To: design. Subject: kick-off, electric quadcopter drone

Survey crews and rural clinics want a quadcopter with a closed body that carries a camera one day and a small parcel the next. We expect to sell 20 a year as a premium product.

**Payload.** 0.9 kg under the belly, up to 250 mm wide and 65 mm deep. Existing payloads take four M3 threads on a 45 mm square, and draw 12 V at 1.5 A through a 5.5 x 2.1 mm plug.

**Flight.** 18 minutes of hover, planned at 1,300 W, from the 22.2 V six-cell packs that our customers already charge. Full thrust must be at least 1.7 times take-off weight. It must hold its place in a 12 m/s wind.

**Size and mass.** No more than 11 kg at take-off. Within 1.6 x 1.6 m in plan, blades included, and 650 mm high.

**Ground.** It must survive a level landing at 2 m/s and stand on a 15 degree slope. One person lifts it, also with the body open.

**Environment.** Outdoors, light rain, air up to 40 °C.

**Safety.** Losing one battery pack must still allow a landing. The crew must be able to cut all power from outside, but a broken lead in that circuit must not stop the rotors in flight. At 50 m the pilot must see which way the aircraft points.

**Service.** Packs are changed in the field with one simple tool. A damaged rotor, with whatever carries it, is replaced there with hand tools and no soldering.

**Our shop.** We are a small drone workshop. We have no laminating, and we can't make a piece longer than 600 mm ourselves.

The designer's answer:

**What the brief asks in numbers**

I budget 8.0 kg with packs, so 8.9 kg or 87 N at take-off: 22 N a rotor. Our own pieces can't be moulded carbon, and nylon may bring take-off nearer 9.9 kg (an estimate until weighed). I therefore size the hover at 24 N a rotor.

A 2 m/s landing brings ½ · 8.9 · 2² = 18 J, and the weight adds 2 J over an estimated 20 mm of leg travel. Peak force is 2 · 20 / 0.020 = 2,000 N, or 500 N a foot and about 23 g.

**Rotors and their places**

1. *Four 18 x 6.5 inch carbon propellers, direct drive.* Ideal hover power at 24 N is about 185 W a rotor. It goes with 1/diameter, so 15-inch blades would need a fifth more and miss the 1,300 W. Blades of 24 inches that stay clear of body and fins in plan would span about 1.65 m on a square, which is too wide.
2. *Hubs on a 984 mm square.* The inner blade tips pass 263 mm from the centre line. The fin tips reach about 221 mm and the shoulders less, so no blade passes over either. The axes lean 4 degrees inward, which costs 0.2% of lift.
3. *Motors.* At 6,500 rpm a propeller gives 46 N and needs 1.0 N m. In the hover, at 4,700 rpm, it needs 1.0 · (4,700/6,500)² = 0.52 N m. The bought 350 rpm/V outrunner gives 0.7 N m continuously and 1.0 N m for short periods. Full thrust therefore uses all of its peak torque.

**Arms that stay stiff and come off**

4. *A bought carbon tube inside a printed fairing.* A nylon arm alone, 40 x 48 mm at the root with a 1.2 mm wall, would bend at least 27 mm at full thrust (E = 1.7 GPa). The 25 x 23 mm tube bends about 7 mm (E about 70 GPa). Its stress at the collar is 46 N · 554 mm / 426 mm³ = 60 MPa. The fairing and pod are one 598 mm print.
5. *A slit aluminium socket, not a hinge.* Nothing in the brief asks for folding, and a hinge would add play at the most heavily bent section. Two M3 screws pinch the tube and a 3 mm dowel sets the motor's angle.
6. *Floor and deck as chords.* The sockets stand between two 2 mm laminate plates whose middles are 32 mm apart. Each arm's moment becomes 46 · 635 / 32 = 910 N in the plates' planes. Opposite arms balance there, so the thin skin gets only a share of their lift.

**A body built as a thin skin**

7. *PA12 shell, 1.2 mm thick, in four prints.* The body is 1,068 mm long, over our 600 mm limit. I part it at the arms, where the ports interrupt the skin anyway, and bond it over 15 mm laps.
8. *One large hatch.* It opens packs, electronics and leg bolts from above. Twelve captive quarter-turn studs squeeze a foam gasket. Twelve is slow for a pack change, but fewer would leave longer unsupported lengths of seal.
9. *Fixed X of tail fins, and two lamps.* With the pointed nose, the fins show heading. From the side the X stands 440 mm tall, or 30 minutes of arc at 50 m. From dead ahead or astern the fins are edge-on and help little, so a white lamp faces forward on the nose and a red one aft on the tail. At 10 cd each gives 10 / 50² = 0.004 lux at 50 m, four times the 0.001 lux or so that the eye needs against a bright sky. They have their own cells, which the crew charges along with the packs, and need no leads. The main switch doesn't reach them, so each must be bought with its own button on the outside.

**Legs and payload**

10. *Two hollow PA12 frames, bowed outward.* The bow gives the travel. The foot is 91 mm outboard of the strut's root, so 500 N makes 45 N m. The 20 x 38 mm root has about 2,050 mm³ of section modulus: 22 MPa, with an estimated 39 MPa at corners, against 42 MPa for the nylon.
11. *A yoke in each leg bulkhead* joins left and right sockets, so the legs' moments close on each other and not through the skin.
12. *Payload plate in the belly.* Four of its eight screws stand 10.5 mm from the payload's nuts, which keeps the plate's bending short.

**Power that survives one fault**

13. *Two 11 Ah packs, not one of 22 Ah.* They hold 22.2 · 22 = 488 Wh. Each has 90 A of fuses and an ideal diode, so a failed pack can't drain the other. Full throttle draws 4 · 860 / 22.2 = 155 A, or 78 A a pack.
14. *Main switch that closes for off.* A broken lead leaves the rotors running. A separate momentary button arms the autopilot.
15. *Cooling from below.* Two 50 mm fans blow air from belly slots through finned spreaders under the speed controllers. It leaves under the tail. Every vent faces down, away from rain.
16. *Autopilot on four silicone balls.* With 1.6 N/mm under about 55 g it sits at 27 Hz, well below the rotors' 78 Hz.

**Cables**

The three phase leads run inside each tube to a plug that passes its bore. Pack leads are AWG8, controller leads AWG12, phase leads AWG14. The throttle plug alone has five pins, so a six-pin power plug can't enter its socket.

**Making, at 20 a year**

- Shells, hatch, fins, arms, legs and leg bulkheads: sintered PA12. It needs no tools, but closed hollows need ways out for the powder.
- Floor, deck, longerons, arm bulkheads, tray and small plates: routed phenolic laminate, with cutter reliefs in sharp inside corners.
- Sockets and motor bases: machined 6061. Motor plates: laser-cut 6061, then drilled and tapped.
- Heat spreaders: sawn from finned 6063 profile. Foot pads: cut EPDM.
- Bought: motors, propellers, tubes, controllers, packs, avionics, lamps, fans, switches and fasteners.

**Assembly and service**

1. Screw spreaders and sockets to the floor; bond longerons and bulkheads; screw on the deck.
2. Slide the fins through the tail skin into their hub, stick the lamps on nose and tail, then bond shoulders, nose and tail round the frame.
3. Slide in the legs and bolt them through the hatch opening.
4. Fit controllers, then arms, power board and avionics.
5. Fit payload plate, tray, braces, propellers, packs and hatch.

An arm comes off with two clamp screws, one cable tie and one plug. For the leg bolts the packs and braces come off first.

**Check against the brief**

- Payload 0.9 kg, M3 pattern and 12 V plug: met. Room: 97 mm under the plate, 77 mm at full leg travel, and over 300 mm between the legs. Met.
- Hover 18 min at 1,300 W: to be tested. It uses 390 of 488 Wh. If the draw were 2.0 kW, the same energy would last 12 min.
- Thrust: 184 N, 2.1 times weight at 8.9 kg and 1.9 at 9.9 kg. Air of 40 °C is about 8% thinner and leaves 1.74 at the same speed, against 1.7: too close to call until thrust and mass are measured.
- Wind 12 m/s: to be tested.
- Take-off mass under 11 kg: not shown yet. 8.9 kg is a budget, 9.9 kg an estimate, and stronger frames will add to it. The pieces' masses must be summed.
- Size: 1,441 mm square and 570 mm high. Met.
- Level landing at 2 m/s: not met by calculation for the legs, and to be tested for the payload plate, which then carries 0.9 · 23 · 9.81 = 203 N or more. In the legs the corner stress leaves little margin: at 9.9 kg it rises to about 41 MPa, against the nylon's 42, which falls in the heat. The struts as drawn also bend only about 8 mm at 500 N, not 20, so force and stress come out higher. The stronger frames of the next point must be sized for that too.
- One frame landing first, as on a slope: not met. The same 2 m/s on one frame alone would break it, and the aircraft could tip with its blades turning. One frame's moment also finds no partner across the yokes, so before release the frames, the leg bulkheads and their bonds to the body must be strengthened until one side alone takes 2 m/s at 9.9 kg with margin. Their sections and glue areas are still to be worked out, and the model doesn't have them yet.
- 15 degree slope: met. Even with the centre of mass as high as the packs' middle, 318 mm, it tips at about 28 degrees.
- Lifting by one person, also with the body open: to be tested. The two braces tie the opening's sides, but the strength of the rims and their bonds isn't worked out, and must be first.
- Rain and 40 °C: to be tested.
- One pack lost: to be tested. The other carries 58 A within its fuses, but that overloads its plug and its transistors reach an estimated 119 °C, so the pilot must land at once. How long both last is still to be worked out. Full throttle's 155 A would blow the fuses, so the autopilot needs a throttle limit, which isn't set yet.
- Outside cut-off, safe against a broken lead: met for the packs, by the main switch. For the two lamps it stays open: their specification doesn't have the buttons yet and must ask for them.
- Heading at 50 m: to be tested from all sides, in sunlight too. From dead ahead or astern it hangs on the lamps alone: by calculation they are bright enough to be seen, but their colours may be hard to tell apart, and then brighter lamps are needed.
- Pack change with one screwdriver: met, though slow.
- Arm change without soldering: met.
- No laminating, no own piece over 600 mm: met; the longest is 598 mm.
- Premium price: not costed.

design.py (build123d, millimetres) builds the pieces and their assembly, and ends with product, the parts list, where each made piece names the folder of its shop programs. Its other words: bodies: what moves as one, the first standing still; joins: how the copies of a body hold; joints: a tree, each at 0 in the pose drawn; order: each copy with the way it comes from, and how far; show: about six seconds of the product at work; carries: the load of its use; yearly: how many are made in a year; spec: the ratings, loads, sizes and flows of such a product; drives: what moves each axis; tools: tool points with their payload; balances: it walks, flies, swims or balances; harnesses: wires and cables with their ends, holds and runs, cut to length. Part 1 of 3:

FILE: design.py
"""Carbon quadcopter: four leaning lift rotors, a sculpted fuselage, truss landing frames and an X of fixed tail fins."""

import math
from functools import cache

from build123d import *

# The nose points to -y, the aircraft's left side is +x.

UP = (Align.CENTER, Align.CENTER, Align.MIN)
DOWN = (Align.CENTER, Align.CENTER, Align.MAX)
SIDES = (1, -1)

# Holes and fits
CLEAR = {3: 3.4, 4: 4.5}  # ISO 273, medium
CLINCH_HOLE, BROACH_HOLE = 4.2, 4.3  # M3 press nuts: PEM S in aluminium, PEM KF2 in laminate
TAP_DRILL = {3: 2.5}
BREAK = 0.3  # lead-in chamfers
BOND = 0.15  # glue line
PLAY = 0.3  # round printed pieces

# Fuselage: the control net of one smooth skin, a row for each station
HULL = [
    # y, top, ridge, flank (x, z), chine (x, z), chine's rounding, bilge (x, z), tuck (x, z), keel, bottom
    (-590, 250, 5, (13, 246), (21, 241), 5, (15, 237), (10, 235), 5, 234),
    (-557, 278, 12, (35, 268), (51, 243), 7, (38, 226), (23, 220), 11, 218),
    (-492, 305, 18, (39, 283), (72, 241), 8, (60, 214), (37, 203), 17, 199),
    (-418, 327, 18, (60, 301), (89, 239), 10, (77, 205), (49, 188), 22, 183),
    (-348, 342, 14, (73, 308), (102, 250), 22, (87, 198), (54, 175), 26, 168),
    (-291, 353, 14, (70, 305), (107, 260), 28, (99, 194), (59, 169), 27, 150),
    (-257, 358, 20, (70, 310), (118, 269), 29, (106, 189), (63, 166), 26, 138),
    (-212, 362, 27, (77, 318), (130, 270), 30, (111, 191), (67, 163), 41, 100),
    (-154, 370, 33, (91, 314), (157, 262), 30, (132, 191), (76, 156), 47, 100),
    (-117, 374, 37, (119, 312), (213, 253), 25, (178, 183), (89, 147), 57, 100),
    (-82, 376, 35, (137, 317), (210, 266), 16, (195, 166), (102, 132), 62, 100),
    (-21, 379, 37, (150, 333), (200, 283), 13, (205, 145), (99, 131), 60, 100),
    (59, 383, 44, (141, 336), (193, 271), 12, (204, 153), (89, 143), 58, 100),
    (119, 381, 53, (121, 339), (208, 250), 16, (204, 166), (79, 152), 58, 100),
    (160, 384, 55, (104, 341), (174, 246), 26, (166, 178), (70, 159), 54, 100),
    (202, 389, 53, (94, 342), (126, 243), 28, (122, 185), (61, 163), 40, 140),
    (263, 373, 36, (72, 337), (108, 242), 28, (97, 192), (55, 173), 28, 166),
    (335, 376, 21, (53, 330), (107, 248), 26, (79, 207), (46, 192), 22, 188),
    (394, 376, 15, (36, 336), (64, 282), 18, (48, 250), (30, 238), 14, 234),
    (445, 374, 12, (20, 356), (27, 335), 8, (22, 318), (14, 310), 7, 307),
    (476, 368, 5, (10, 361), (11, 354), 3, (11, 346), (7, 342), 3, 341),
]
NOSE_Y, TAIL_Y = HULL[0][0], HULL[-1][0]
WALL = 1.2
SEAM_FRONT, SEAM_REAR, LAP = -156, 162, 15  # the shell is bonded from four prints, parted at the arms
VENT_W, VENT_PITCH, INLET, OUTLET, OUTLET_Y = 5, 8, (6, 44), (7, 70), 305  # cooling slots (count, length)
KEEL_Z, DOOR_Y, DOOR, DOOR_RIM = 99.4, -18, (80, 250), 11  # payload door
PAYLOAD_PITCH = 45
DOOR_SCREWS = [(x * 33, y) for x in SIDES for y in (DOOR_Y - 80, -PAYLOAD_PITCH / 2, PAYLOAD_PITCH / 2, DOOR_Y + 100)]
SWITCHES_AT, SWITCH_D, SWITCH_PANEL, SWITCH_L = [(-206, -56, 254), (-200.5, 56, 254)], 16, 6, 24  # arming button and main switch
LAMPS_AT, LAMP_D, LAMP_L, LAMP_SEAT = [(NOSE_Y - 1, 243), (TAIL_Y + 1, 350)], 25, 14, (20, 9)  # heading lamps (y, z); their seats end in the shell's solid tips

# Hatch
HATCH_FRONT, HATCH_REAR = -211, 264
HATCH_PLAN = [(32, -203), (68, -178), (100, -144), (142, -91), (173, -38), (183, 16), (170, 80), (126, 138), (90, 194), (52, 250)]
HATCH_IN, HATCH_OUT, HATCH_FLANGE, HATCH_FROM_Z = 2.1, 3.5, 17, 276
RIM_T, RIM_INSET, RIB_INSET, RIB_W = 3, -4, 19, 3  # the shoulders' thick rim and the hatch's rib keep the gasket squeezed
HATCH_ROLL = 45  # it is drawn as it stands in the printer, from corner to corner
HATCH_LIP, HATCH_LIP_Z, HATCH_LIP_R = 1, 0.4, 2  # the rolled edge, outside the gasket
SEAT_Z, HATCH_PAD = 0.6, 3.7  # the faces of each stud's pad, above the skin
STUD_D, STUD_HEAD, RECEPTACLE, WIRE_D, WIRE_Z = 4, 6, (6, 7), 1, -3.4  # quarter-turn fasteners
HATCH_STUDS = [(22, -195), (87, -143), (137, -80), (165, 62), (109, 143), (30, 248)]
GASKET_INSET, GASKET_W, GASKET_T = 0.6, 4.5, 3  # drawn free, the hatch squeezes it by a third
BRACES, BRACE_HALF, BRACE_W = [(-122, 318), (148, 327)], 84, 14  # (y, z)

# Arms and pods
DIAGONAL, ARM_Z, LEAN = 1400, 240, 4
ROTORS = {"front right": (225, 1, 7), "rear right": (135, -1, 94), "rear left": (45, 1, 7), "front left": (315, -1, 94)}  # bearing, hand, blade angle
# Neighbours turn opposite ways, so two of the propellers are the mirror of the others
ARM = [
    # one skin from the root over the neck to the pod's tip: radius, half width, waist, crown above it, belly below it, the belly's roundness
    (196, 20, 0, 24, 24, 1),
    (240, 20, 0, 24, 24, 1),
    (290, 19.5, 0, 23.5, 23.5, 1),
    (350, 18.5, 0, 22.5, 22.5, 1),
    (420, 17.5, 0, 21, 21, 1),
    (490, 16, 0, 19, 19, 1),
    (555, 15, 0, 17.5, 17.5, 1),
    (598, 14.5, 0, 16, 16, 1),
    (622, 15, -1, 16.5, 15, 1),
    (640, 18, -3, 18, 14.5, 0.9),
    (656, 27, -6, 21, 14.5, 0.7),
    (675, 42, -7, 26, 16, 0.5),
    (699, 49, -5, 28.5, 17, 0.5),
    (722, 42, -3.5, 24.5, 16, 0.5),
    (737, 27, -2, 15.5, 13, 0.5),
    (743, 12, -2, 8, 9, 0.7),
    (744, 2, -2, 1.5, 1.5, 1),
]
POD_D, POD_HALF = 94, 20
WELL_D, POD_WALL, CAP_FLOOR = 58, 1.5, 3
SPAR_D, SPAR_BORE, SPAR_FROM, SPAR_TO, SLEEVE_FROM = 25, 23, 56, 668, 598
SPAR_PLAY, ROOT_D, ROOT_LAND, GLUE_HOLES = 0.04, 29, 10, (164, 186, 612, 640)

# Arm sockets, in radii from the middle
SOCKET_RING, SOCKET_LUG, SOCKET_COLLAR = (60, 70), (104, 112), (126, 146)
SOCKET_H, SOCKET_W, SOCKET_WEB, SOCKET_PILOT = 30, 39, 2, (8, 1.8)
SOCKET_SCREW, SOCKET_THREAD, SOCKET_SLIT, SOCKET_NOTCH = 16, 8, 0.5, -1
DOWEL, DOWEL_AT, DOWEL_IN, DOWEL_FIT = (3, 16), (11.5, 11.5), 9, 0.02
SOCKET_R, SOCKET_END = sum(SOCKET_RING) / 2, SOCKET_COLLAR[1]
SOCKET_SCREWS = [(r, side * SOCKET_SCREW) for r in (SOCKET_R, sum(SOCKET_LUG) / 2) for side in SIDES]
PINCH_SCREWS = [(r, -SOCKET_SCREW) for r in (SOCKET_COLLAR[0] + 5, SOCKET_END - 5)]

# Motor, in heights above the pod's middle
MOUNT_Z, MOUNT_T, MOUNT_D, MOUNT_PCD, MOUNT_TURN, LEAD_SLOT = 10, 3.04, 57, 48, 30, (38, 13)
BASE_D, BASE_TOP, BASE_BORE, BASE_NOTCH = 39, 31, 20, 7
FLANGE_D, FLANGE_Z = 50, (24, 28)
DUCT_R, DUCT_D = 11.5, 12
FOOT_PCD, MOTOR_THREAD, SHAFT_D = 32, 8, 8
STATOR_D, STATOR_Z = 80, (35, 42)
MOTOR_D, RING_BORE, RING_Z = 87, 84.6, (34.5, 45.5)
BELL_SKIRT, BELL_BORE, BELL_ROOF, BELL_TOP, BELL_RIM_D = 43, 81, 47, 49, 85
SLOTS, SLOT_W, SLOT_FROM, SLOT_Z = 16, 7, 23, 46.6
SPINE, RIB_TAB, BUTTRESSES = (18, 3, 1.6), (3.5, 8, 1.2), 8
HUB_D, HUB_TOP, PILOT_D, PILOT_H, PROP_PCD = 22, 60, 5.98, 5, 12
BELL_CROWN = [(HUB_D / 2, 52), (SLOT_FROM, BELL_TOP), (BELL_RIM_D / 2, BELL_TOP)]
HUB_GROOVE = (55.4, 1.6, 19)  # z, width, diameter
CLAMP_D, CLAMP_T, PROP_HOLE = 20, 2.2, 3.2
SUNK_HEAD = 6.72  # ISO 10642 M3, flush in the clamp

# Propeller, 18 x 6.5 inches: about 24 N at 4700 rpm in the hover, 46 N and 1 N m at 6500 rpm
PROP_D, PROP_HUB_D, PROP_HUB_T, PROP_BORE = 457, 20, 7, 6
BLADE = [(5, 16, 0, 6, 0), (16, 17, 0, 5.6, 2), (32, 21, -0.5, 4.6, 11), (47, 40, -6, 3.8, 21), (64, 41, -5, 3.4, 22), (100, 37.5, -5, 2.8, 14.5),
         (150, 29, -5, 2.1, 10), (200, 22, -5, 1.5, 7.5), (PROP_D / 2, 16, -7, 1.1, 6.5)]  # radius, chord, sweep, thickness, angle

FIN_Z, FIN_REAR = 349, 457
FIN = [(16, 77, 6), (42, 66, 5.8), (80, 54, 5.4), (130, 43, 4.8), (210, 36, 4), (311, 29, 3)]  # radius, chord, thickness
EDGE_T = 0.8  # their trailing edges are blunt
TANG_Y, TANG, TANG_FROM = 407, (38, 4.6), 4
FAIRING_END, FAIRING_T, FAIRING_TRIM = 407, 3, (93, 64)
FORMER_Y, FIN_HUB_D, FIN_HUB_END, FIN_HUB_SCREW = 376, 31, 429, 8

# Landing frames: a straight strut at LEG_SLANT from upright, then a bow down to the foot
LEG_ROOT, LEG_SLANT, LEG_STRAIGHT, LEG_BOW = (100, 184), 42, 42, 250
LEG_T, LEG_ROUND, LEG_WALL, STRUT_W, STRUT_Y = 20, 9, 1.5, 38, (-216, 210)
TRACK, LEG_VIEW = 380, 25  # the outline lies in a plane through the foot, leaning in by LEG_VIEW
LEG_LOWER = [(-235, 160, 300), (-247, -4, 44), (-90, 9, 500), (80, 10, 500), (227, -3, 42), (220, 110, 300), (229, 176, 100)]  # y, height, radius
LEG_UPPER = [(191, 170, 100), (183, 61, 72), (-197, 116, 52)]
LEG_WINDOW = [(-218, 106, 16), (-190, 29, 40), (-2, 31, 10)]
LEG_CORE = [(22, 9.2), (32, 7.7), (LEG_SLANT, 6.2)]  # angle on the bow, half width of the hollow: the flanks thicken with the moment
LEG_CHANNEL, LEG_OUTLET, LEG_OUTLETS = 7, (36, 9), [(-130, 5), (-20, 5.5), (105, 5.5), (-150, 23)]  # ways out for the powder (y, angle on the bow), underneath
TONGUE_FROM, TONGUE_L, TONGUE_PLAY, SEAT_TILT, LEG_BOLTS = 7, 48, 0.2, 35, (-16, 10)  # the tongues' ends face the hatch
LEG_SOCKET_WALL, LEG_SOCKET_END, LEG_COLLAR, LEG_WEB = 3.5, 5, (7, 14), 2
YOKE_STRUT, YOKE_TIE, YOKE_Z = (15, 8), (40, 4), (219, 182)
PAD, PAD_X, PAD_Y, SOLE_T = (10, 36, 5), 191, (-197, 177), 6

# Inner frame
PLATE, SLOT_PLAY, RELIEF_D, TAB = 2, 0.1, 1.8, 20
FLOOR_Z, DECK_Z = ARM_Z - SOCKET_H / 2 - PLATE, ARM_Z + SOCKET_H / 2
FLOOR_TOP, DECK_TOP = FLOOR_Z + PLATE, DECK_Z + PLATE
FRAME_Y = (STRUT_Y[0] + LEG_WEB / 2, STRUT_Y[1] - LEG_WEB / 2)
MID_Y, MID_TAB_X, MID_FROM_Z, BULKHEAD_TOP = 88, 140, 172, 345
LONGERON_X, LONGERON_H, LONGERON_TABS = 42, 38, (-185, -125, 0, 125, 185)
LEAD_HOLE, LEAD_HOLE_D = (30, -108), 8
SOCKET_AT, JACK_D, JACK_L, DRAIN_AT = (0, -116), 8, 13, (0, 85)
PAYLOAD_HOLES = [(x * PAYLOAD_PITCH / 2, y * PAYLOAD_PITCH / 2) for x in SIDES for y in SIDES]

# Power and avionics
VOLTS, HOVER_AMPS, PHASE_AMPS = 22.2, 14.5, 19  # of each drive, in the hover
PACK_FUSE, DRIVE_FUSE = 90, 40  # amperes: they pass full throttle and clear a short
TIE_MOUNT, PHASE_TIE, ARMING_TIE, MAIN_TIE, PAYLOAD_TIE = (12.5, 12.5, 3.5), (66, 19), (-70, -70), (-70, 54), (0, -92)
SPREADER_X, SPREADER, SPREADER_T, SPREADER_EAR = 131, (62, 98), 1.6, 44
SPREADER_FINS, SPREADER_FIN, SPREADER_PITCH = 9, (1, 14), 8.4
FAN, FAN_Z, FAN_SCREWS = (50, 50, 10), 198, [(20, 20), (-20, -20)]
ESC, ESC_Y, ESC_SCREWS, ESC_PLUG_Z = (62, 32, 14), 21, (-18, 15), 8
SPREADER_HOLES = [(x, side * ESC_Y) for x in ESC_SCREWS for side in SIDES]
BOARD, BOARD_Y, BOARD_T, BOARD_GAP, BOARD_CORNER = (80, 180), 14, 1.6, 5, 3
BOARD_HOLES = [(x * 35, y) for x in SIDES for y in (-68, 0, 98)]
BOARD_Z = DECK_TOP + BOARD_GAP
PACK_PORT_X, POWER_PORT_Y, SIGNAL_PORT_Y, FAN_PORT_Y, SWITCH_PORT_Y, PAYLOAD_PORT_X = 15, 14, 30, -42, 50, 24
POSTS, POST_H = [(x * 56, y) for x in SIDES for y in (-70, 0, 100)], 25
TRAY, TRAY_T, TRAY_Y, TRAY_Z = (124, 216), 3, 0, DECK_TOP + POST_H
TRAY_TOP = TRAY_Z + TRAY_T
PACK, PACK_Y, MAT_T = (50, 190, 64), 8, 1
PACK_X, PACK_Z = PACK[0] / 2 + 0.1, TRAY_TOP + MAT_T
STRAP_Y, STRAP_W, STRAP_T = (-46, 56), 20, 1.5
STOP, STOP_FOOT, STOP_SCREW_X, REAR_STOP_T = (70, 22, 16), 4, 17, 5
STOP_Y = PACK_Y - (PACK[1] + STOP[1]) / 2
STOP_HOLES = [(side * STOP_SCREW_X, STOP_Y) for side in SIDES]
PILOT, PILOT_Y, PILOT_HOLES, PILOT_PORTS = (46, 46, 14), -140, 30.5, (-13, 0, 13)
PILOT_PINS, GH_SOCKET = (6, 5, 6), {4: 6.6, 5: 7.9, 6: 9.2}  # power, throttles, power; JST GH widths by pins: a power plug is too wide for the throttles' socket
DAMPER_H, DAMPER_NECK, DAMPER_WALL, DAMPER_PITCH = 10, 5.5, 0.6, (58, 36)  # 0.4 N/mm each: about 27 Hz, a third of the rotors' speed
PILOT_Z = FLOOR_TOP + DAMPER_H + PLATE
RADIO, RADIO_X, RADIO_Y, RADIO_SCREW, BRACKET_T = (32, 24, 10), 80, -138, 19, 2
GNSS_D, GNSS_H, GNSS_Z, GNSS_REACH, GNSS_SCREWS = 50, 14, 318, 28, [(-14, -8), (14, -8)]

ARMS = [Pos(0, 0, ARM_Z) * Rot(0, 0, bearing) for bearing, _, _ in ROTORS.values()]
POD = Pos(DIAGONAL / 2, 0, 0) * Rot(0, -LEAN, 0)
MOUNT = POD * Rot(0, 0, MOUNT_TURN)
MOTORS = [arm * MOUNT for arm in ARMS]
SOCKET_HOLES = [tuple((arm * Pos(*screw)).position)[:2] for arm in ARMS for screw in SOCKET_SCREWS]
SOCKET_PILOTS = [tuple((arm * Pos(SOCKET_R, 0)).position)[:2] for arm in ARMS]
FINS = [Pos(0, 0, FIN_Z) * Rot(0, 45 + 90 * k, 0) for k in range(4)]
STRUTS = [Pos(side * LEG_ROOT[0], y, LEG_ROOT[1]) * Rot(0, -side * LEG_SLANT, 0) * Pos(0, 0, TONGUE_FROM) for side in SIDES for y in STRUT_Y]
LEG_SEATS = [strut * Pos(0, 0, TONGUE_L) * Rot(0, 0, 180 * (strut.position.Y < 0)) * Rot(SEAT_TILT, 0, 0) for strut in STRUTS]
BOLT_AXES = [seat * Pos(0, y, 0) for seat in LEG_SEATS for y in LEG_BOLTS]
SWITCHES = [Plane(point, x_dir=(0, 1, 0), z_dir=(1, 0, 0)).location for point in SWITCHES_AT]
LAMPS = [Plane((0, y, z), x_dir=(1, 0, 0), z_dir=(0, math.copysign(1, y), 0)).location for y, z in LAMPS_AT]
DAMPERS = [(x * DAMPER_PITCH[0] / 2, PILOT_Y + y * DAMPER_PITCH[1] / 2) for x in SIDES for y in SIDES]
PILOT_SCREWS = [(x * PILOT_HOLES / 2, PILOT_Y + y * PILOT_HOLES / 2) for x in SIDES for y in SIDES]
SPREADER_SCREWS = [(x * SPREADER_X, y * SPREADER_EAR) for x in SIDES for y in SIDES]
FAN_HOLES = [(side * SPREADER_X + x, y) for side in SIDES for x, y in FAN_SCREWS]
RADIO_HOLES = [(x * RADIO_X, RADIO_Y + y * RADIO_SCREW) for x in SIDES for y in SIDES]


def on_circle(d, count, start=0):
    return [(d / 2 * math.cos(a := math.radians(start + 360 * k / count)), d / 2 * math.sin(a)) for k in range(count)]


MOUNT_HOLES = {CLEAR[4]: on_circle(FOOT_PCD, 4, 45), CLEAR[3]: on_circle(MOUNT_PCD, 4, 45), 3: on_circle(MOUNT_PCD, 2, 90)}  # motor, pod, cap (M3)
PROP_SCREWS = on_circle(PROP_PCD, 2)  # in line with the blades, which leaves the hub its section against their pull


def both_sides(half):
    """A closed outline from its +x half."""
    return [*half, *[(-x, *rest) for x, *rest in reversed(half)]]


def rounded(corners):
    """The face within corners (x, y, radius)."""
    with BuildSketch() as outline:
        with BuildLine():
            Polyline([corner[:2] for corner in corners], close=True)
        make_face()
        for x, y, radius in corners:
            if radius:
                fillet(outline.vertices().sort_by_distance((x, y, 0))[0], radius)
    return outline.sketch


# ---------------------------------------------------------------- the fuselage's skin

@cache
def hull_net(grow):
    """The control points of the skin's left half, from keel to spine at each station, moved outward by grow."""
    rings = []
    for y, top, ridge, flank, chine, rounding, bilge, tuck, keel, bottom in HULL:
        above, below = (tuple(Vector(chine) + (Vector(to) - Vector(chine)).normalized() * rounding)[:2] for to in (flank, bilge))
        half = [*[(share * keel, bottom) for share in (0, 0.35, 0.75, 1)], tuck, bilge, below, chine, above, flank, (ridge, top), (0, top)]
        rings.append([Vector(x, y, z) for x, z in half])
    nose, tail = ([Vector(0, row[0], row[4][1])] * len(half) for row in (HULL[0], HULL[-1]))
    moved = []
    for before, ring, after in zip([nose, *rings], rings, [*rings[1:], tail]):
        moved.append([])
        for k, point in enumerate(ring):
            around = Vector(1, 0, 0) if k < 2 else Vector(-1, 0, 0) if k > 9 else (ring[k + 1] - point).normalized() + (point - ring[k - 1]).normalized()
            normal = (after[k] - before[k]).cross(around).normalized()
            across = Vector(normal.X, 0, normal.Z)
            moved[-1].append(point + across * (grow / max(across.length ** 2, 0.3)))
    return [[a * 2 - b for a, b in zip(nose, moved[0])], nose, *moved, tail, [a * 2 - b for a, b in zip(tail, moved[-1])]]


def blend(values, t):
    """A uniform cubic B-spline's value at t."""
    k, f = int(t), t % 1
    weights = ((1 - f) ** 3, 3 * f ** 3 - 6 * f ** 2 + 4, -3 * f ** 3 + 3 * f ** 2 + 3 * f + 1, f ** 3)
    a, b, c, d = (value * (weight / 6) for value, weight in zip(values[k - 1:k + 3], weights))
    return a + b + c + d


def faired(rows, steps=3):
    """Closely spaced rows on the smooth curves that the given ones control."""
    columns = [[2 * column[0] - column[1], *column, 2 * column[-1] - column[-2], 0] for column in zip(*rows)]
    return [[blend(column, 1 + k / steps) for column in columns] for k in range(steps * (len(rows) - 1) + 1)]


def station(y):
    stations = [ring[0].Y for ring in hull_net(0)]
    low, high = 1.05, len(stations) - 2.08
    for _ in range(50):
        middle = (low + high) / 2
        low, high = (middle, high) if blend(stations, middle) < y else (low, middle)
    return low


def hull_section(t, grow):
    poles = [blend(line, t) for line in zip(*hull_net(grow))]
    knots = [0] * 4 + [k + 0.5 for k in range(1, 9)] + [10] * 4
    return Wire([Edge.make_bspline(half, knots, 3) for half in (poles, [(-p.X, p.Y, p.Z) for p in reversed(poles)])])


def hull(*layers):
    """The solid within layers (distance from the skin, from y, to y) that follow each other end to end."""
    faces, ends = [], []
    for grow, y0, y1 in layers:
        t0, t1 = sorted((station(y0), station(y1)))
        steps = max(math.ceil(4 * (t1 - t0)), 3)
        sections = [hull_section(t0 + (t1 - t0) * k / steps, grow) for k in range(steps + 1)]
        faces += Solid.make_loft(sections).faces().filter_by(GeomType.BSPLINE)
        ends += [sections[0], sections[-1]] if y0 < y1 else [sections[-1], sections[0]]
    steps = list(zip(ends[1:-1:2], ends[2::2]))
    steps += [(ends[0], ends[-1])] if layers[0][1] == layers[-1][2] else [ends[:1], ends[-1:]]
    for wires in steps:
        *inner, outer = sorted(wires, key=lambda wire: wire.length)
        faces.append(Face(outer, inner))
    return Solid(Shell(faces))


def hull_inside(y):
    """The room inside the skin at a station, laid flat: x across, y up."""
    face = Face(Plane.XZ.offset(-y).to_local_coords(hull_section(station(y), -WALL - BOND)))
    return face if face.normal_at().Z > 0 else -face


@cache
def hatch_layer(inner, outer):
    y0, y1 = HATCH_FRONT - 10, HATCH_REAR + 10
    return hull((outer, y0, y1), (inner, y1, y0))


@cache
def hatch_prism(inset):
    """What lies within the hatch's outline, seen from above."""
    points = [(0, HATCH_FRONT), *HATCH_PLAN, (0, HATCH_REAR), *[(-x, y) for x, y in reversed(HATCH_PLAN)]]
    rim = Edge.make_spline([Vector(x, y, HATCH_FROM_Z) for x, y in points], periodic=True)
    inner = [rim @ (k / 48) + Vector(0, 0, inset).cross(rim % (k / 48)) for k in range(48)]
    edges = [Edge.make_spline((inner * 2)[k:k + 5], [rim % (n % 48 / 48) for n in (k, k + 4)]) for k in range(2, 48, 4)]
    return Solid.extrude(Face(Wire(edges)), (0, 0, 140))


def on_skin(x, y):
    """The point of the upper skin above (x, y)."""
    return hull_section(station(y), 0).closest_points(Edge.make_line((x, y, HATCH_FROM_Z), (x, y, HATCH_FROM_Z + 140)))[0]


@cache
def hatch_seats():
    """The places of the hatch studs on the skin, z outward."""
    seats = []
    for x, y in HATCH_STUDS:
        point, normal = on_skin(x, y), (on_skin(x + 2, y) - on_skin(x - 2, y)).cross(on_skin(x, y + 2) - on_skin(x, y - 2))
        seats += [Plane((side * point.X, point.Y, point.Z), z_dir=(side * normal.X, normal.Y, normal.Z)).location for side in SIDES]
    return seats


def opened(skin, y0, y1, side=0):
    """A length of shell with the bosses of the hatch's receptacles and the ports of arms and legs."""
    seats = [seat for seat in hatch_seats() if y0 < seat.position.Y < y1 and seat.position.X * side >= 0]
    root, half_width, _, half_height, *_ = ARM[0]
    with BuildPart() as shell:
        add(skin)
        with Locations(*seats), Locations((0, 0, SEAT_Z)):
            Cylinder(RECEPTACLE[0] / 2 + 1.8, RECEPTACLE[1] + 1.5, align=DOWN)
            Cylinder(RECEPTACLE[0] / 2, RECEPTACLE[1] + 0.5, align=DOWN, mode=Mode.SUBTRACT)
        with BuildSketch(*[Plane(arm * Plane.YZ.offset(root - 4).location) for arm in ARMS]):
            Ellipse(half_width + PLAY, half_height + PLAY)
        extrude(amount=70, mode=Mode.SUBTRACT)
        if struts := [strut for strut in STRUTS if y0 < strut.position.Y < y1]:
            with BuildSketch(*struts):
                RectangleRounded(LEG_T + 3 * PLAY, STRUT_W + 4 * PLAY, LEG_ROUND)
            extrude(amount=25, both=True, mode=Mode.SUBTRACT)
    return shell.part


def make_nose_shell():
    with BuildPart() as nose:
        add(hull((0, NOSE_Y, SEAM_FRONT), (-WALL, SEAM_FRONT, NOSE_Y + 10)))
        with Locations(LAMPS[0]):
            Cylinder(LAMP_SEAT[0] / 2, LAMP_SEAT[1], align=DOWN)
        add(hatch_prism(HATCH_FLANGE), mode=Mode.SUBTRACT)
    return opened(nose.part, NOSE_Y, SEAM_FRONT)


def make_tail_shell():
    with BuildPart() as tail:
        add(hull((0, TAIL_Y, SEAM_REAR), (-WALL, SEAM_REAR, TAIL_Y - 10)))
        with Locations(LAMPS[1]):
            Cylinder(LAMP_SEAT[0] / 2, LAMP_SEAT[1], align=DOWN)
        add(hatch_prism(HATCH_FLANGE), mode=Mode.SUBTRACT)
        add([place * fin_slot() for place in FINS], mode=Mode.SUBTRACT)
        with BuildSketch(Plane.XY.offset(ARM_Z)), Locations((0, OUTLET_Y)), GridLocations(VENT_PITCH, 1, OUTLET[0], 1):
            SlotOverall(OUTLET[1], VENT_W, rotation=90)
        extrude(amount=-100, mode=Mode.SUBTRACT)
    return opened(tail.part, SEAM_REAR, TAIL_Y)


def shoulder_shell(side):
    y0, y1, lip = SEAM_FRONT + 0.05, SEAM_REAR - 0.05, -WALL - PLAY
    with BuildPart() as ledges:
        with Locations(*[(side * (BRACE_HALF + 34), y, z) for y, z in BRACES]):
            Box(80, BRACE_W, 6, align=DOWN)
        add(hull((-WALL / 2, y0, y1)), mode=Mode.INTERSECT)
    with BuildPart() as rim:
        add(hull((-WALL / 2, y0 + 8, y1 - 8), (-RIM_T, y1 - 8, y0 + 8)))
        add(hatch_prism(RIM_INSET), mode=Mode.INTERSECT)
    with BuildPart() as duct:
        with Locations((side * SPREADER_X, 0, FAN_Z)):
            Box(*FAN[:2], FAN_Z - KEEL_Z, align=DOWN)
            with Locations((0, 0, -2)):
                Box(FAN[0] - 2 * WALL, FAN[1] - 2 * WALL, FAN_Z, align=DOWN, mode=Mode.SUBTRACT)
            Cylinder(FAN[0] / 2 - 1.5, 2, align=DOWN, mode=Mode.SUBTRACT)
            with Locations(*FAN_SCREWS):
                Cylinder(4.2, 7, align=DOWN)
                Cylinder(2, 7, align=DOWN, mode=Mode.SUBTRACT)  # INSERT M3
        add(hull((-WALL / 2, y0, y1)), mode=Mode.INTERSECT)
    with BuildPart() as shoulder:
        add(hull((0, y0, y1), (lip, y1, y1 + LAP), (lip - WALL, y1 + LAP, y1 - 5), (-WALL, y1 - 5, y0 + 5), (lip - WALL, y0 + 5, y0 - LAP), (lip, y0 - LAP, y0)))
        add(rim.part)
        add(hatch_prism(HATCH_FLANGE), mode=Mode.SUBTRACT)
        with BuildSketch(Plane.XY.offset(KEEL_Z)), Locations((0, DOOR_Y)):
            RectangleRounded(*DOOR, 16)
        extrude(amount=3)
        with Locations(*[(x, y, KEEL_Z) for x, y in DOOR_SCREWS]):
            Cylinder(3.8, 7, align=UP)
            Cylinder(2, 7, align=UP, mode=Mode.SUBTRACT)  # INSERT M3
        with BuildSketch(Plane.XY.offset(KEEL_Z)), Locations((0, DOOR_Y)):
            RectangleRounded(DOOR[0] - 2 * DOOR_RIM, DOOR[1] - 2 * DOOR_RIM, 8)
        extrude(amount=5, mode=Mode.SUBTRACT)
        split(bisect_by=Plane.YZ.offset(side * 0.05), keep=Keep.TOP if side > 0 else Keep.BOTTOM)
        add(ledges.part)
        with Locations(*[(side * BRACE_HALF, y, z) for y, z in BRACES]):
            Cylinder(2, 6, align=DOWN, mode=Mode.SUBTRACT)  # INSERT M3
        with BuildSketch(Plane.XY.offset(FAN_Z)), Locations((side * SPREADER_X, 0)), GridLocations(1, VENT_PITCH, 1, INLET[0]):
            SlotOverall(INLET[1], VENT_W)
        extrude(amount=KEEL_Z - FAN_Z, mode=Mode.SUBTRACT)
        add(duct.part)
        if switches := [switch for switch in SWITCHES if side * switch.position.X > 0]:
            with Locations(*switches):
                Cylinder(12, SWITCH_PANEL, align=UP)
                Cylinder((SWITCH_D + PLAY) / 2, SWITCH_PANEL, align=UP, mode=Mode.SUBTRACT)
    return opened(shoulder.part, y0, y1, side)


def make_left_shell():
    return shoulder_shell(1)


def make_right_shell():
    return shoulder_shell(-1)


def hatch_band(inset, width, inner, outer):
    """A band that follows the hatch's outline, between two heights above the skin."""
    with BuildPart() as band:
        add(hatch_prism(inset))
        add(hatch_prism(inset + width), mode=Mode.SUBTRACT)
        add(hatch_layer(inner, outer), mode=Mode.INTERSECT)
    return band.part


def make_hatch():
    with BuildPart() as room:
        add(hatch_layer(-WALL, HATCH_IN))
        add(hatch_prism(GASKET_INSET / 2), mode=Mode.INTERSECT)
    with BuildPart() as hatch:
        add(hatch_layer(HATCH_LIP_Z, HATCH_OUT))
        add(hatch_prism(-HATCH_LIP), mode=Mode.INTERSECT)
        fillet([edge for half in hatch.faces().sort_by(SortBy.AREA)[-2:] for edge in half.edges() if abs((edge @ 0.5).X) > 1], HATCH_LIP_R)
        add(room.part, mode=Mode.SUBTRACT)
        add(hatch_band(RIB_INSET, RIB_W, -RIM_T, (HATCH_IN + HATCH_OUT) / 2))
        with Locations(*hatch_seats()):
            with Locations((0, 0, SEAT_Z)):
                Cylinder(STUD_HEAD / 2 + 1, HATCH_PAD - SEAT_Z, align=UP)
            with Locations((0, 0, HATCH_PAD)):
                Cone(1, STUD_HEAD / 2, STUD_HEAD / 2 - 1, align=DOWN, mode=Mode.SUBTRACT)
            Cylinder((STUD_D + PLAY) / 2, 10, mode=Mode.SUBTRACT)
        add(hatch.part, rotation=(0, HATCH_ROLL, 0), mode=Mode.REPLACE)
    return hatch.part


def make_hatch_gasket():
    return hatch_band(GASKET_INSET, GASKET_W, 0, GASKET_T)


# ---------------------------------------------------------------- blades and fins

def aerofoil(chord, thickness, camber=0.0, edge=EDGE_T):
    """A NACA four-digit section about its mid chord, the leading edge toward +x."""
    def point(s, face):
        half = 5 * thickness * (0.2969 * s ** 0.5 - 0.126 * s - 0.3516 * s ** 2 + 0.2843 * s ** 3 - 0.1036 * s ** 4) + edge / 2 * s
        return Vector(chord * (0.5 - s), 4 * camber * s * (1 - s) + face * half)

    spots = (1, 0.8, 0.55, 0.3, 0.12, 0.03)
    points = [*(point(s, 1) for s in spots), point(0, 0), *(point(s, -1) for s in reversed(spots))]
    return Face(Wire([Edge.make_spline(points, parameters=list(range(len(points)))), Edge.make_line(points[-1], points[0])]))


def propeller(hand):
    middle = HUB_TOP + PROP_HUB_T / 2
    sections = [Plane((r, hand * sweep, middle), x_dir=(0, hand, 0), z_dir=(hand, 0, 0)) * Rot(0, 0, angle) * aerofoil(chord, thickness, 0.04 * chord * min(r / 60, 1) ** 2, 0.3)
                for r, chord, sweep, thickness, angle in faired(BLADE)]
    with BuildPart() as prop:
        blade = loft(sections)
        add(blade, rotation=(0, 0, 180))
        with Locations((0, 0, middle)):
            Cylinder(PROP_HUB_D / 2, PROP_HUB_T)
            Hole(PROP_BORE / 2)
            with Locations(*PROP_SCREWS):
                Hole(PROP_HOLE / 2)
    return prop.part


def make_propeller_ccw():
    return propeller(1)


def make_propeller_cw():
    return propeller(-1)


def fin_section(r, chord, thickness, grow=0.0):
    return Plane((0, FIN_REAR - chord / 2, r), x_dir=(0, -1, 0), z_dir=(0, 0, 1)) * aerofoil(chord + 4 * grow, thickness + 2 * grow)


def fin_slot(play=PLAY):
    """The room that a fin's root takes on its way in."""
    return Solid.extrude(fin_section(*FIN[0], play), (0, 0, 90))


def make_fin():
    with BuildPart() as fin:
        loft([fin_section(*row) for row in faired(FIN, 4)])
        with Locations((0, TANG_Y, TANG_FROM)):
            Box(TANG[1], TANG[0], FIN[0][0] - TANG_FROM, align=UP)
        chamfer(fin.faces().sort_by(Axis.Z)[0].edges(), 0.6)
    return fin.part


@cache
def make_left_fin_fairing():
    """It shuts the slot ahead of a lower fin, where the wider root has gone through the skin."""
    with BuildPart() as fairing:
        add(hull((0, FORMER_Y, FAIRING_END), (-FAIRING_T, FAIRING_END, FORMER_Y)))
        add(FINS[1] * fin_slot(PLAY - BOND), mode=Mode.INTERSECT)
        add(FINS[1] * Solid.make_loft([fin_section(*row, BOND).wire() for row in faired(FIN, 4)]), mode=Mode.SUBTRACT)
        with Locations(Location((0, FORMER_Y, FIN_Z), (-90, 0, 0))):
            Cone(*FAIRING_TRIM, FAIRING_END - FORMER_Y, align=UP, mode=Mode.SUBTRACT)  # blunts the inner edge
    return fairing.part


def make_right_fin_fairing():
    with BuildPart() as fairing:
        add(make_left_fin_fairing())
        mirror(about=Plane.YZ, mode=Mode.REPLACE)
    return fairing.part


def make_fin_hub():
    with BuildPart() as hub:
        with Locations(Plane((0, FORMER_Y, FIN_Z), x_dir=(1, 0, 0), z_dir=(0, 1, 0))):
            Cylinder(FIN_HUB_D / 2, FIN_HUB_END - FORMER_Y, align=UP)
            with GridLocations(2 * FIN_HUB_SCREW, 1, 2, 1):
                Cylinder(2, 8, align=UP, mode=Mode.SUBTRACT)  # INSERT M3
            with GridLocations(1, 20, 1, 2):
                Cylinder(2.5, FIN_HUB_END - FORMER_Y, align=UP, mode=Mode.SUBTRACT)
        with Locations(*FINS), Locations((0, TANG_Y, TANG_FROM)):
            Box(TANG[1] + 2 * BOND, TANG[0] + 2 * BOND, FIN_HUB_D, align=UP, mode=Mode.SUBTRACT)
    return hub.part


# ---------------------------------------------------------------- arms

def arm_loft(rows, wall=0.0):
    with BuildPart() as arm:
        for r, half_width, waist, crown, belly, roundness in faired(rows, 2):
            oval = [Vector(r, (half_width - wall) * y, waist + (crown - wall) * max(z, 0) - (belly - wall) * max(-z, 0) ** roundness) for y, z in on_circle(2, 16, -90)]
            add(Face(Wire([Edge.make_spline(oval, periodic=True, parameters=list(range(17)))])))
        loft()
    return arm.part


def make_arm():
    root = ARM[0][0]
    with BuildPart() as pod_room:
        add(arm_loft([(r - POD_WALL * (2 * r - DIAGONAL) / POD_D, *rest) for r, *rest in ARM[:-1] if r > SLEEVE_FROM], POD_WALL))
        with Locations(POD):
            Cylinder(WELL_D / 2 + POD_WALL, POD_D, rotation=(0, 0, 180), mode=Mode.SUBTRACT)
            Box(POD_D, SPAR_D + 4, POD_D, align=(Align.MAX, Align.CENTER, Align.CENTER), mode=Mode.SUBTRACT)
    with BuildPart() as arm:
        add(arm_loft(ARM))
        add(arm_loft([(root + 5, *ARM[0][1:]), *[row for row in ARM[1:] if row[0] <= SLEEVE_FROM]], WALL), mode=Mode.SUBTRACT)
        add(pod_room.part, mode=Mode.SUBTRACT)
        with Locations(Plane.YZ.offset(SOCKET_END)):
            Cylinder(ROOT_D / 2, root - SOCKET_END, align=UP)
            with Locations(DOWEL_AT):
                Cylinder(4, ROOT_LAND, align=UP)
                Cylinder((DOWEL[0] + DOWEL_FIT) / 2, ROOT_LAND, align=UP, mode=Mode.SUBTRACT)  # it clocks the motor's seat in the airframe
            Cylinder(SPAR_D / 2, ROOT_LAND, align=UP, mode=Mode.SUBTRACT)
            Cone(SPAR_D / 2 + 0.6, SPAR_D / 2, 0.6, align=UP, mode=Mode.SUBTRACT)
        with Locations(Plane.YZ.offset(SPAR_TO)):
            Cylinder(SPAR_D / 2 + PLAY, SPAR_TO - SOCKET_END - ROOT_LAND, align=DOWN, mode=Mode.SUBTRACT)
            Cylinder(SPAR_BORE / 2 - 0.5, 6.5, align=UP, mode=Mode.SUBTRACT)
        with Locations(*[(r, 0, 0) for r in GLUE_HOLES]):
            Cylinder(1, POD_HALF, align=DOWN, mode=Mode.SUBTRACT)  # epoxy goes in at one hole of a pair until it shows at the other
        with Locations(MOUNT):
            Cylinder(BASE_D / 2 + PLAY, POD_D, mode=Mode.SUBTRACT)
            with Locations((0, 0, MOUNT_Z)):
                Cylinder(WELL_D / 2, POD_D, align=DOWN, mode=Mode.SUBTRACT)
                with Locations(*on_circle(MOUNT_PCD, 4, 45)):
                    Cylinder(2, 5.6, align=UP, mode=Mode.SUBTRACT)  # INSERT M3
                with Locations(*on_circle(MOUNT_PCD, 2, 90)):
                    Cylinder(2, 2, align=UP, mode=Mode.SUBTRACT)
        with Locations(POD):
            with Locations((0, 0, -8)), PolarLocations(WELL_D / 2, 3, -90, 270):
                Cylinder(6, 8, rotation=(0, 90, 0), mode=Mode.SUBTRACT)  # powder outlets of the pod's rim
    return arm.part


def make_pod_cap():
    post_top = MOUNT_Z - MOUNT_T
    with BuildPart() as cap:
        with Locations((0, 0, -POD_HALF)):
            Cylinder(WELL_D / 2 - PLAY, 4, align=UP)
        chamfer(cap.edges().filter_by(GeomType.CIRCLE), 0.4)
        with Locations((0, 0, WALL - POD_HALF)):
            Cylinder(WELL_D / 2 - PLAY - 1.5, 4, align=UP, mode=Mode.SUBTRACT)
            Hole(1.5)  # drain
        with Locations((0, 0, -POD_HALF)), Locations(*on_circle(MOUNT_PCD, 2, 90)):
            Cylinder(4.2, POD_HALF + post_top, align=UP)
            Cylinder(3.1, POD_HALF + post_top - CAP_FLOOR, align=UP, mode=Mode.SUBTRACT)
            Hole(CLEAR[3] / 2)
    return cap.part


# ---------------------------------------------------------------- landing frames

def on_strut(along, out=0.0):
    """A point (x, z) of the left struts, measured up from their root and outward from their middle."""
    return Vector(LEG_ROOT) + Vector(out, along).rotate(Axis.Z, LEG_SLANT)


def on_bow(angle, out=0.0):
    return on_strut(-LEG_STRAIGHT, -LEG_BOW) + Vector(LEG_BOW + out, 0).rotate(Axis.Z, angle)


def leg_body(wall, top):
    """The left landing frame up to a place on its struts, or the room inside it."""
    view, half = math.radians(LEG_VIEW), LEG_T / 2 - wall
    front, rear = ([(y + side * STRUT_W / 2, 300, 0) for side in SIDES] for y in STRUT_Y)
    with BuildPart() as leg:
        with BuildSketch(Plane.XZ):
            with BuildLine():
                bows = [CenterArc(on_bow(0, -LEG_BOW), LEG_BOW + side * half, LEG_SLANT, -LEG_SLANT - 2) for side in SIDES]
                Polyline(bows[0] @ 0, on_strut(top, half), on_strut(top, -half), bows[1] @ 0)
                Line(bows[0] @ 1, bows[1] @ 1)
            make_face()
        slab = extrude(amount=300, both=True)
        with BuildSketch(Plane((TRACK / 2, 0, 0), x_dir=(0, 1, 0), z_dir=(math.cos(view), 0, math.sin(view)))):
            add(rounded([*front, *LEG_LOWER, *rear, *LEG_UPPER]))
            add(rounded(LEG_WINDOW), mode=Mode.SUBTRACT)
            if wall:
                offset(amount=-wall)
        extrude(amount=80, both=True, mode=Mode.INTERSECT)
        cheeks = slab.faces().sort_by(SortBy.AREA)[-4:]
        seams = slab.edges().filter_by(Axis.Y)
        on = lambda edge, shapes: any(shape.distance_to(edge @ 0.5) < 1e-3 for shape in shapes)
        fillet([edge for edge in leg.edges() if on(edge, cheeks) and not on(edge, seams)], LEG_ROUND - wall)
        with Locations(*[(PAD_X, y, PAD[2] + (SOLE_T if wall else 0)) for y in PAD_Y]):
            Box(40, 220, 30, align=DOWN, mode=Mode.SUBTRACT)  # soles
    return leg.part


@cache
def make_left_landing_frame():
    with BuildPart() as room:
        add(leg_body(LEG_WALL, TONGUE_L))
        with BuildSketch(Plane.XZ):
            with BuildLine():
                outer, inner = (ThreePointArc(*[on_bow(angle, side * half) for angle, half in LEG_CORE]) for side in SIDES)
                crown = ThreePointArc(on_strut(0, LEG_CHANNEL / 2 + 0.5), on_strut(LEG_CHANNEL / 2), on_strut(0, -LEG_CHANNEL / 2 - 0.5))
                Line(outer @ 1, crown @ 0)
                Line(inner @ 1, crown @ 1)
                Polyline(outer @ 0, on_bow(12, LEG_T), on_bow(0, LEG_T), on_bow(0, -LEG_T), inner @ 0)
            make_face()
        extrude(amount=300, both=True, mode=Mode.INTERSECT)
    with BuildPart() as leg:
        add(leg_body(0, TONGUE_FROM + TONGUE_L + STRUT_W / 2))
        with Locations(*LEG_SEATS[:2]):
            Box(2 * LEG_T, 2 * STRUT_W, STRUT_W, align=UP, mode=Mode.SUBTRACT)
        chamfer([edge for seat in LEG_SEATS[:2] for edge in leg.faces().sort_by_distance(seat.position)[0].edges()], 1)
        add(room.part, mode=Mode.SUBTRACT)
        with Locations(*STRUTS[:2]), Locations((0, 0, -2 * TONGUE_FROM)):
            Cylinder(LEG_CHANNEL / 2, 2 * TONGUE_L, align=UP, mode=Mode.SUBTRACT)
        with Locations(*BOLT_AXES[:4]):
            Cylinder(2.5, 9, align=DOWN, mode=Mode.SUBTRACT)  # INSERT M4
        with BuildSketch(*[Pos(on_bow(angle).X, y, on_bow(angle).Y) * Rot(0, -angle, 0) for y, angle in LEG_OUTLETS]):
            SlotOverall(*LEG_OUTLET, rotation=90)
        extrude(amount=LEG_T / 2, both=True, mode=Mode.SUBTRACT)
    return leg.part


def make_right_landing_frame():
    with BuildPart() as leg:
        add(make_left_landing_frame())
        mirror(about=Plane.YZ, mode=Mode.REPLACE)
    return leg.part


def leg_bulkhead(end):
    """A web with two sockets; the yoke between them takes the legs' moment, so that frame and skin get only their thrust."""
    y, wall = STRUT_Y[end], TONGUE_PLAY + LEG_SOCKET_WALL
    outward = math.copysign((YOKE_STRUT[0] - LEG_WEB) / 2, y)

    def tongue(k, grow, beyond):
        with BuildPart() as prism:
            with BuildSketch(STRUTS[k]):
                RectangleRounded(LEG_T + 2 * grow, STRUT_W + 2 * grow, LEG_ROUND + grow)
            extrude(amount=2 * TONGUE_L, both=True)
            split(bisect_by=Plane(LEG_SEATS[k]).offset(beyond), keep=Keep.BOTTOM)
        return prism.part

    with BuildPart() as bulkhead:
        with BuildSketch(Plane.XZ.offset(-y)):
            Rectangle(300, BULKHEAD_TOP, align=(Align.CENTER, Align.MIN))
            add(rounded(both_sides([(47, 226, 2), (64, 242, 4), (102, 242, 10), (110, 268, 12), (72, 302, 12)])), mode=Mode.SUBTRACT)
            with Locations((0, sum(YOKE_Z) / 2)):
                SlotOverall(60, 22, mode=Mode.SUBTRACT)
            with Locations((0, 323 if end else 146)):
                SlotOverall(*((130, 22) if end else (68, 42)), mode=Mode.SUBTRACT)
        extrude(amount=LEG_WEB / 2, both=True)
        with Locations((0, y + outward, YOKE_Z[0])):
            Box(2 * LEG_SEATS[0].position.X, *YOKE_STRUT)
        with BuildSketch(Plane.XY.offset(YOKE_Z[1])), Locations((0, y)):
            Rectangle(2 * LEG_ROOT[0], YOKE_TIE[0])
            with GridLocations(1, YOKE_TIE[0] + 2, 1, 2):
                Ellipse(0.7 * LEG_ROOT[0], 9, mode=Mode.SUBTRACT)
        extrude(amount=YOKE_TIE[1] / 2, both=True)
        with BuildSketch(*STRUTS[end::2]):
            RectangleRounded(LEG_T + 2 * LEG_COLLAR[0], STRUT_W + 2 * LEG_COLLAR[0], LEG_ROUND + LEG_COLLAR[0])
        extrude(amount=LEG_COLLAR[1], both=True)
        add([tongue(k, wall, LEG_SOCKET_END) for k in (end, end + 2)])
        add(hull((-WALL - BOND, y - STRUT_W, y + STRUT_W)), mode=Mode.INTERSECT)
        add([tongue(k, TONGUE_PLAY, 0) for k in (end, end + 2)], mode=Mode.SUBTRACT)
        with Locations(*[axis for axis in BOLT_AXES if axis.position.Y * y > 0]):
            Cylinder(CLEAR[4] / 2, LEG_SOCKET_END, align=UP, mode=Mode.SUBTRACT)
            with Locations((0, 0, LEG_SOCKET_END)):
                Cylinder(5, 30, align=UP, mode=Mode.SUBTRACT)
        with Locations((0, y, FLOOR_Z - LONGERON_H / 2)), GridLocations(2 * LONGERON_X, 1, 2, 1):
            Box(PLATE + 2 * BOND, LEG_WEB, TAB + 2 * BOND, mode=Mode.SUBTRACT)
        if not end:
            with Locations(Plane.XZ.offset(-FRAME_Y[0])), Locations(*[(x, GNSS_Z + z) for x, z in GNSS_SCREWS]):
                Cylinder(4, 5, align=UP)
                Cylinder(2, 5, align=UP, mode=Mode.SUBTRACT)  # INSERT M3
    return bulkhead.part


def make_front_leg_bulkhead():
    return leg_bulkhead(0)


def make_rear_leg_bulkhead():
    return leg_bulkhead(1)


def make_foot_pad():
    with BuildPart() as pad:
        with BuildSketch():
            SlotOverall(PAD[1], PAD[0], rotation=90)
        extrude(amount=PAD[2])
    return pad.part


# ---------------------------------------------------------------- routed plates

def routed(sketch, thickness=PLATE):
    """A plate of that outline, with a relief for the cutter in each sharp inside corner."""
    corners = []
    for wire in sketch.wires():
        edges = wire.order_edges()
        for before, after in zip(edges, [*edges[1:], edges[0]]):
            turn = (after % 0) - (before % 1)
            if turn.length > 1 and not sketch.face().is_inside(after @ 0 + turn * 0.2):
                corners.append(after @ 0 + turn.normalized() * (RELIEF_D / 2 - 0.2))
    with BuildPart() as plate:
        with BuildSketch():
            add(sketch)
            if corners:
                with Locations(*corners):
                    Circle(RELIEF_D / 2, mode=Mode.SUBTRACT)
        extrude(amount=thickness)
    return plate.part


def make_floor():
    """The lower chord of the arms' roots, whole between their sockets."""
    neck = LONGERON_X + 6
    with BuildSketch() as floor:
        add(rounded(both_sides([(neck, FRAME_Y[0], 2), (neck, -163, 6), (107, -163, 6), (174, -96, 6), (174, 96, 6), (neck, 146, 30), (neck, FRAME_Y[1], 2)])))
        with GridLocations(2 * SPREADER_X, 1, 2, 1):
            RectangleRounded(SPREADER[0] + 2, SPREADER_FINS * SPREADER_PITCH - 3, 2, mode=Mode.SUBTRACT)
        for y, width, length in ((-192, 44, 26), (PILOT_Y, 36, 56), (-80, 58, 36), (92, 58, 60), (166, 44, 60)):
            with Locations((0, y)):
                RectangleRounded(width, length, 10, mode=Mode.SUBTRACT)
        with GridLocations(2 * 83, 1, 2, 1):
            SlotOverall(92, 17, rotation=90, mode=Mode.SUBTRACT)
        with GridLocations(2 * 138, 2 * 66, 2, 2):
            SlotOverall(52, 24, mode=Mode.SUBTRACT)
        with Locations(*[(side * LONGERON_X, y) for side in SIDES for y in LONGERON_TABS]):
            Rectangle(PLATE + SLOT_PLAY, TAB + SLOT_PLAY, mode=Mode.SUBTRACT)
        with GridLocations(2 * MID_TAB_X, 2 * MID_Y, 2, 2):
            Rectangle(TAB + SLOT_PLAY, PLATE + SLOT_PLAY, mode=Mode.SUBTRACT)
        with Locations(*SOCKET_HOLES):
            Circle(CLEAR[3] / 2, mode=Mode.SUBTRACT)
        with Locations(*SOCKET_PILOTS):
            Circle((SOCKET_PILOT[0] + SLOT_PLAY) / 2, mode=Mode.SUBTRACT)
        with Locations(*SPREADER_SCREWS, *RADIO_HOLES):
            Circle(BROACH_HOLE / 2, mode=Mode.SUBTRACT)
        with Locations(*DAMPERS):
            Circle(DAMPER_NECK / 2, mode=Mode.SUBTRACT)
        with Locations(LEAD_HOLE):
            Circle(LEAD_HOLE_D / 2, mode=Mode.SUBTRACT)
    return routed(floor.sketch)


def make_longeron():
    length, middle = FRAME_Y[1] - FRAME_Y[0], sum(FRAME_Y) / 2
    with BuildSketch() as longeron:
        with Locations((middle, 0)):
            Rectangle(length, LONGERON_H)
            Rectangle(length + 2 * PLATE, TAB)
        with Locations(*[(y, LONGERON_H / 2) for y in LONGERON_TABS]):
            Rectangle(TAB, 2 * PLATE)
        with Locations(*[(side * MID_Y, -LONGERON_H / 2) for side in SIDES]):  # it rides on the arm bulkheads
            Rectangle(PLATE + SLOT_PLAY, LONGERON_H + SLOT_PLAY, mode=Mode.SUBTRACT)
        with Locations(*[(side * y, 0) for side in SIDES for y in (40, 128, 178)]):
            SlotOverall(40, 18, mode=Mode.SUBTRACT)
    return routed(longeron.sketch)

def mid_bulkhead(y):
    with BuildSketch() as bulkhead:
        add(hull_inside(y + math.copysign(PLATE / 2, y)))
        with Locations((0, (FLOOR_Z + MID_FROM_Z) / 2)):
            Rectangle(500, FLOOR_Z - MID_FROM_Z, mode=Mode.INTERSECT)
            with Locations((0, -3), *[(side * x, -3) for side in SIDES for x in (80, 140)]):
                SlotOverall(52, 26, mode=Mode.SUBTRACT)
        with Locations(*[(x, FLOOR_Z) for x, along in SOCKET_HOLES if abs(along - y) < 5]):
            Circle(4, mode=Mode.SUBTRACT)  # room for the sockets' screws
        with Locations((0, FLOOR_Z)):
            with GridLocations(2 * MID_TAB_X, 1, 2, 1):
                Rectangle(TAB, 2 * PLATE)
        with Locations((0, FLOOR_Z - LONGERON_H / 2)), GridLocations(2 * LONGERON_X, 1, 2, 1):
            Rectangle(PLATE + SLOT_PLAY, LONGERON_H, align=(Align.CENTER, Align.MIN), mode=Mode.SUBTRACT)  # the lower edge, which the lift pulls on, is whole
    return routed(bulkhead.sketch)


def make_front_arm_bulkhead():
    return mid_bulkhead(-MID_Y)


def make_rear_arm_bulkhead():
    return mid_bulkhead(MID_Y)


def make_tail_former():
    with BuildSketch() as former:
        add(hull_inside(FORMER_Y))
        add(rounded(both_sides([(40, 240, 14), (60, 276, 14), (30, 324, 12)])), mode=Mode.SUBTRACT)
        with Locations((0, FIN_Z)), GridLocations(2 * FIN_HUB_SCREW, 1, 2, 1):
            Circle(CLEAR[3] / 2, mode=Mode.SUBTRACT)
    return routed(former.sketch)


def make_deck():
    """The upper chord of the arms' roots: their thrust meets in its middle, which has no window for that reason."""
    with BuildSketch() as deck:
        add(rounded(both_sides([(44, -76, 10), (66, -96, 4), (96, -66, 4), (63, -31, 20), (63, 31, 20), (96, 66, 4), (58, 107, 6)])))
        with Locations((0, 78)):
            RectangleRounded(52, 36, 12, mode=Mode.SUBTRACT)
        with Locations(*SOCKET_HOLES, *POSTS):
            Circle(CLEAR[3] / 2, mode=Mode.SUBTRACT)
        with Locations(*SOCKET_PILOTS):
            Circle((SOCKET_PILOT[0] + SLOT_PLAY) / 2, mode=Mode.SUBTRACT)
        with Locations(*BOARD_HOLES):
            Circle(BROACH_HOLE / 2, mode=Mode.SUBTRACT)
    return routed(deck.sketch)


def make_autopilot_plate():
    with BuildSketch() as plate:
        with Locations((0, PILOT_Y)):
            RectangleRounded(DAMPER_PITCH[0] + 12, DAMPER_PITCH[1] + 12, 6)
            Circle(14, mode=Mode.SUBTRACT)
        with Locations(*DAMPERS):
            Circle(DAMPER_NECK / 2, mode=Mode.SUBTRACT)
        with Locations(*PILOT_SCREWS):
            Circle(BROACH_HOLE / 2, mode=Mode.SUBTRACT)
    return routed(plate.sketch)


def make_battery_tray():
    with BuildSketch() as tray:
        with Locations((0, TRAY_Y)):
            RectangleRounded(*TRAY, 6)
        with Locations((0, PACK_Y)), GridLocations(2 * PACK_X - 4, 60, 2, 3):
            RectangleRounded(34, 50, 8, mode=Mode.SUBTRACT)
        with Locations(*[(side * (2 * PACK_X + STRAP_T / 2), y) for side in SIDES for y in STRAP_Y]):
            SlotOverall(STRAP_W + 5, 3, rotation=90, mode=Mode.SUBTRACT)
        with Locations(*POSTS):
            Circle(CLEAR[3] / 2, mode=Mode.SUBTRACT)
        with Locations(*STOP_HOLES):
            Circle(BROACH_HOLE / 2, mode=Mode.SUBTRACT)
    return routed(tray.sketch, TRAY_T)


def make_payload_plate():
    with BuildSketch() as plate:
        with Locations((0, DOOR_Y)):
            RectangleRounded(*DOOR, 16)
        with Locations(*DOOR_SCREWS, DRAIN_AT):
            Circle(CLEAR[3] / 2, mode=Mode.SUBTRACT)
        with Locations(*PAYLOAD_HOLES):
            Circle(BROACH_HOLE / 2, mode=Mode.SUBTRACT)
        with Locations(SOCKET_AT):
            Circle(JACK_D / 2 + 0.1, mode=Mode.SUBTRACT)
    return routed(plate.sketch)


def make_hatch_brace():
    with BuildSketch() as brace:
        SlotCenterToCenter(2 * BRACE_HALF, BRACE_W)
        with GridLocations(2 * BRACE_HALF, 1, 2, 1):
            Circle(CLEAR[3] / 2, mode=Mode.SUBTRACT)
    return routed(brace.sketch)


# ---------------------------------------------------------------- arm sockets and motors

def socket_plan():
    """An arm socket from above: inner ring, two webs and the collar."""
    (start, ring), lug, wide, narrow = SOCKET_RING, SOCKET_LUG, SOCKET_W / 2, SOCKET_H / 2
    step = wide - narrow
    flank = [(start, wide, 3), (ring - 1, wide, 3), (ring - 1 + step, narrow, 6), (lug[0] - step, narrow, 6), (lug[0], wide, 3)]
    with BuildSketch() as plan:
        add(rounded([*[(r, -y, radius) for r, y, radius in flank], (SOCKET_END, -wide, 1), (SOCKET_END, narrow, 1), (lug[1] + step, narrow, 6), (lug[1], wide, 3), *reversed(flank)]))
        with Locations(((ring + SOCKET_COLLAR[0]) / 2, 0)):
            RectangleRounded(SOCKET_COLLAR[0] - ring, SOCKET_H - 2 * SOCKET_WEB, 5.5, mode=Mode.SUBTRACT)
    return plan.sketch


def make_arm_socket():
    """It hands the arm's moment to floor and deck by its pilots. The collar's slit shuts before the spar can be crushed."""
    with BuildPart() as socket:
        extrude(socket_plan(), amount=SOCKET_H / 2, both=True)
        with Locations((SOCKET_R, 0)):
            Cylinder(SOCKET_PILOT[0] / 2, SOCKET_H + 2 * SOCKET_PILOT[1])
        chamfer(ends_of(socket), BREAK)
        with Locations(Plane.YZ.offset(SOCKET_END)):
            Hole(SPAR_D / 2)
            Cone(SPAR_D / 2, SPAR_D / 2 + 2 * BREAK, 2 * BREAK, align=DOWN, mode=Mode.SUBTRACT)
            with Locations(DOWEL_AT):
                Hole((DOWEL[0] - DOWEL_FIT) / 2, DOWEL_IN + 1)
        with Locations((SOCKET_LUG[1], 0, SOCKET_NOTCH)):
            Box(SOCKET_COLLAR[0] - SOCKET_LUG[1], SOCKET_W, SOCKET_H, align=(Align.MIN, Align.MAX, Align.MIN), mode=Mode.SUBTRACT)  # frees the upper jaw
        with Locations((SOCKET_COLLAR[0], 0, 0)):
            Box(SOCKET_W, SOCKET_W, SOCKET_SLIT, align=(Align.MIN, Align.MAX, Align.CENTER), mode=Mode.SUBTRACT)
        with Locations(*[(*screw, side * (SOCKET_H - SOCKET_THREAD) / 2) for screw in SOCKET_SCREWS for side in SIDES]):
            Cylinder(1.5, SOCKET_THREAD, mode=Mode.SUBTRACT)  # M3
            Cylinder(TAP_DRILL[3] / 2, SOCKET_THREAD + 4, mode=Mode.SUBTRACT)
        with Locations(*PINCH_SCREWS):
            Cylinder(CLEAR[3] / 2, SOCKET_H, align=UP, mode=Mode.SUBTRACT)
            Cylinder(1.5, SOCKET_H, align=DOWN, mode=Mode.SUBTRACT)  # M3
    return socket.part


def make_motor_plate():
    with BuildPart() as plate:
        with BuildSketch():
            Circle(MOUNT_D / 2)
            SlotOverall(*LEAD_SLOT, mode=Mode.SUBTRACT)  # it passes the motor's plug
        extrude(amount=MOUNT_T)
        for d, places in MOUNT_HOLES.items():
            with Locations(*places):
                Hole(d / 2)
    return plate.part


def turned(outline):
    """The solid of revolution of a half section (r, z)."""
    with BuildPart() as piece:
        with BuildSketch(Plane.XZ):
            with BuildLine():
                Polyline(outline, close=True)
            make_face()
        revolve(axis=Axis.Z)
    return piece.part


def ends_of(part):
    """The round edges on both end faces."""
    rims = part.edges().filter_by(GeomType.CIRCLE).group_by(Axis.Z)
    return rims[0] + rims[-1]


def make_motor_base():
    """A pedestal between plate and motor: the motor's screws lie open in its notches, and its plug goes through the middle."""
    with BuildPart() as base:
        add(turned([(BASE_BORE / 2, MOUNT_Z), (BASE_D / 2, MOUNT_Z), (BASE_D / 2, FLANGE_Z[0]), *[(FLANGE_D / 2, z) for z in FLANGE_Z],
                    (BASE_D / 2, FLANGE_Z[1]), (BASE_D / 2, BASE_TOP), (BASE_BORE / 2, BASE_TOP)]))
        chamfer([edge for edge in ends_of(base) if edge.radius > BASE_BORE / 2 + 1], BREAK)
        with PolarLocations(DUCT_R, 4):
            Hole(DUCT_D / 2)
        with BuildSketch(), PolarLocations(FOOT_PCD, 4, 45):
            SlotCenterToCenter(FOOT_PCD, BASE_NOTCH)
        extrude(amount=BASE_TOP, mode=Mode.SUBTRACT)
    return base.part


def make_propeller_clamp():
    with BuildPart() as clamp:
        Cylinder(CLAMP_D / 2, CLAMP_T, align=UP)
        chamfer(clamp.edges().sort_by(Axis.Z)[-1], BREAK)
        with Locations((0, 0, CLAMP_T)), Locations(*PROP_SCREWS):
            CounterSinkHole(PROP_HOLE / 2, SUNK_HEAD / 2, counter_sink_angle=90)
    return clamp.part
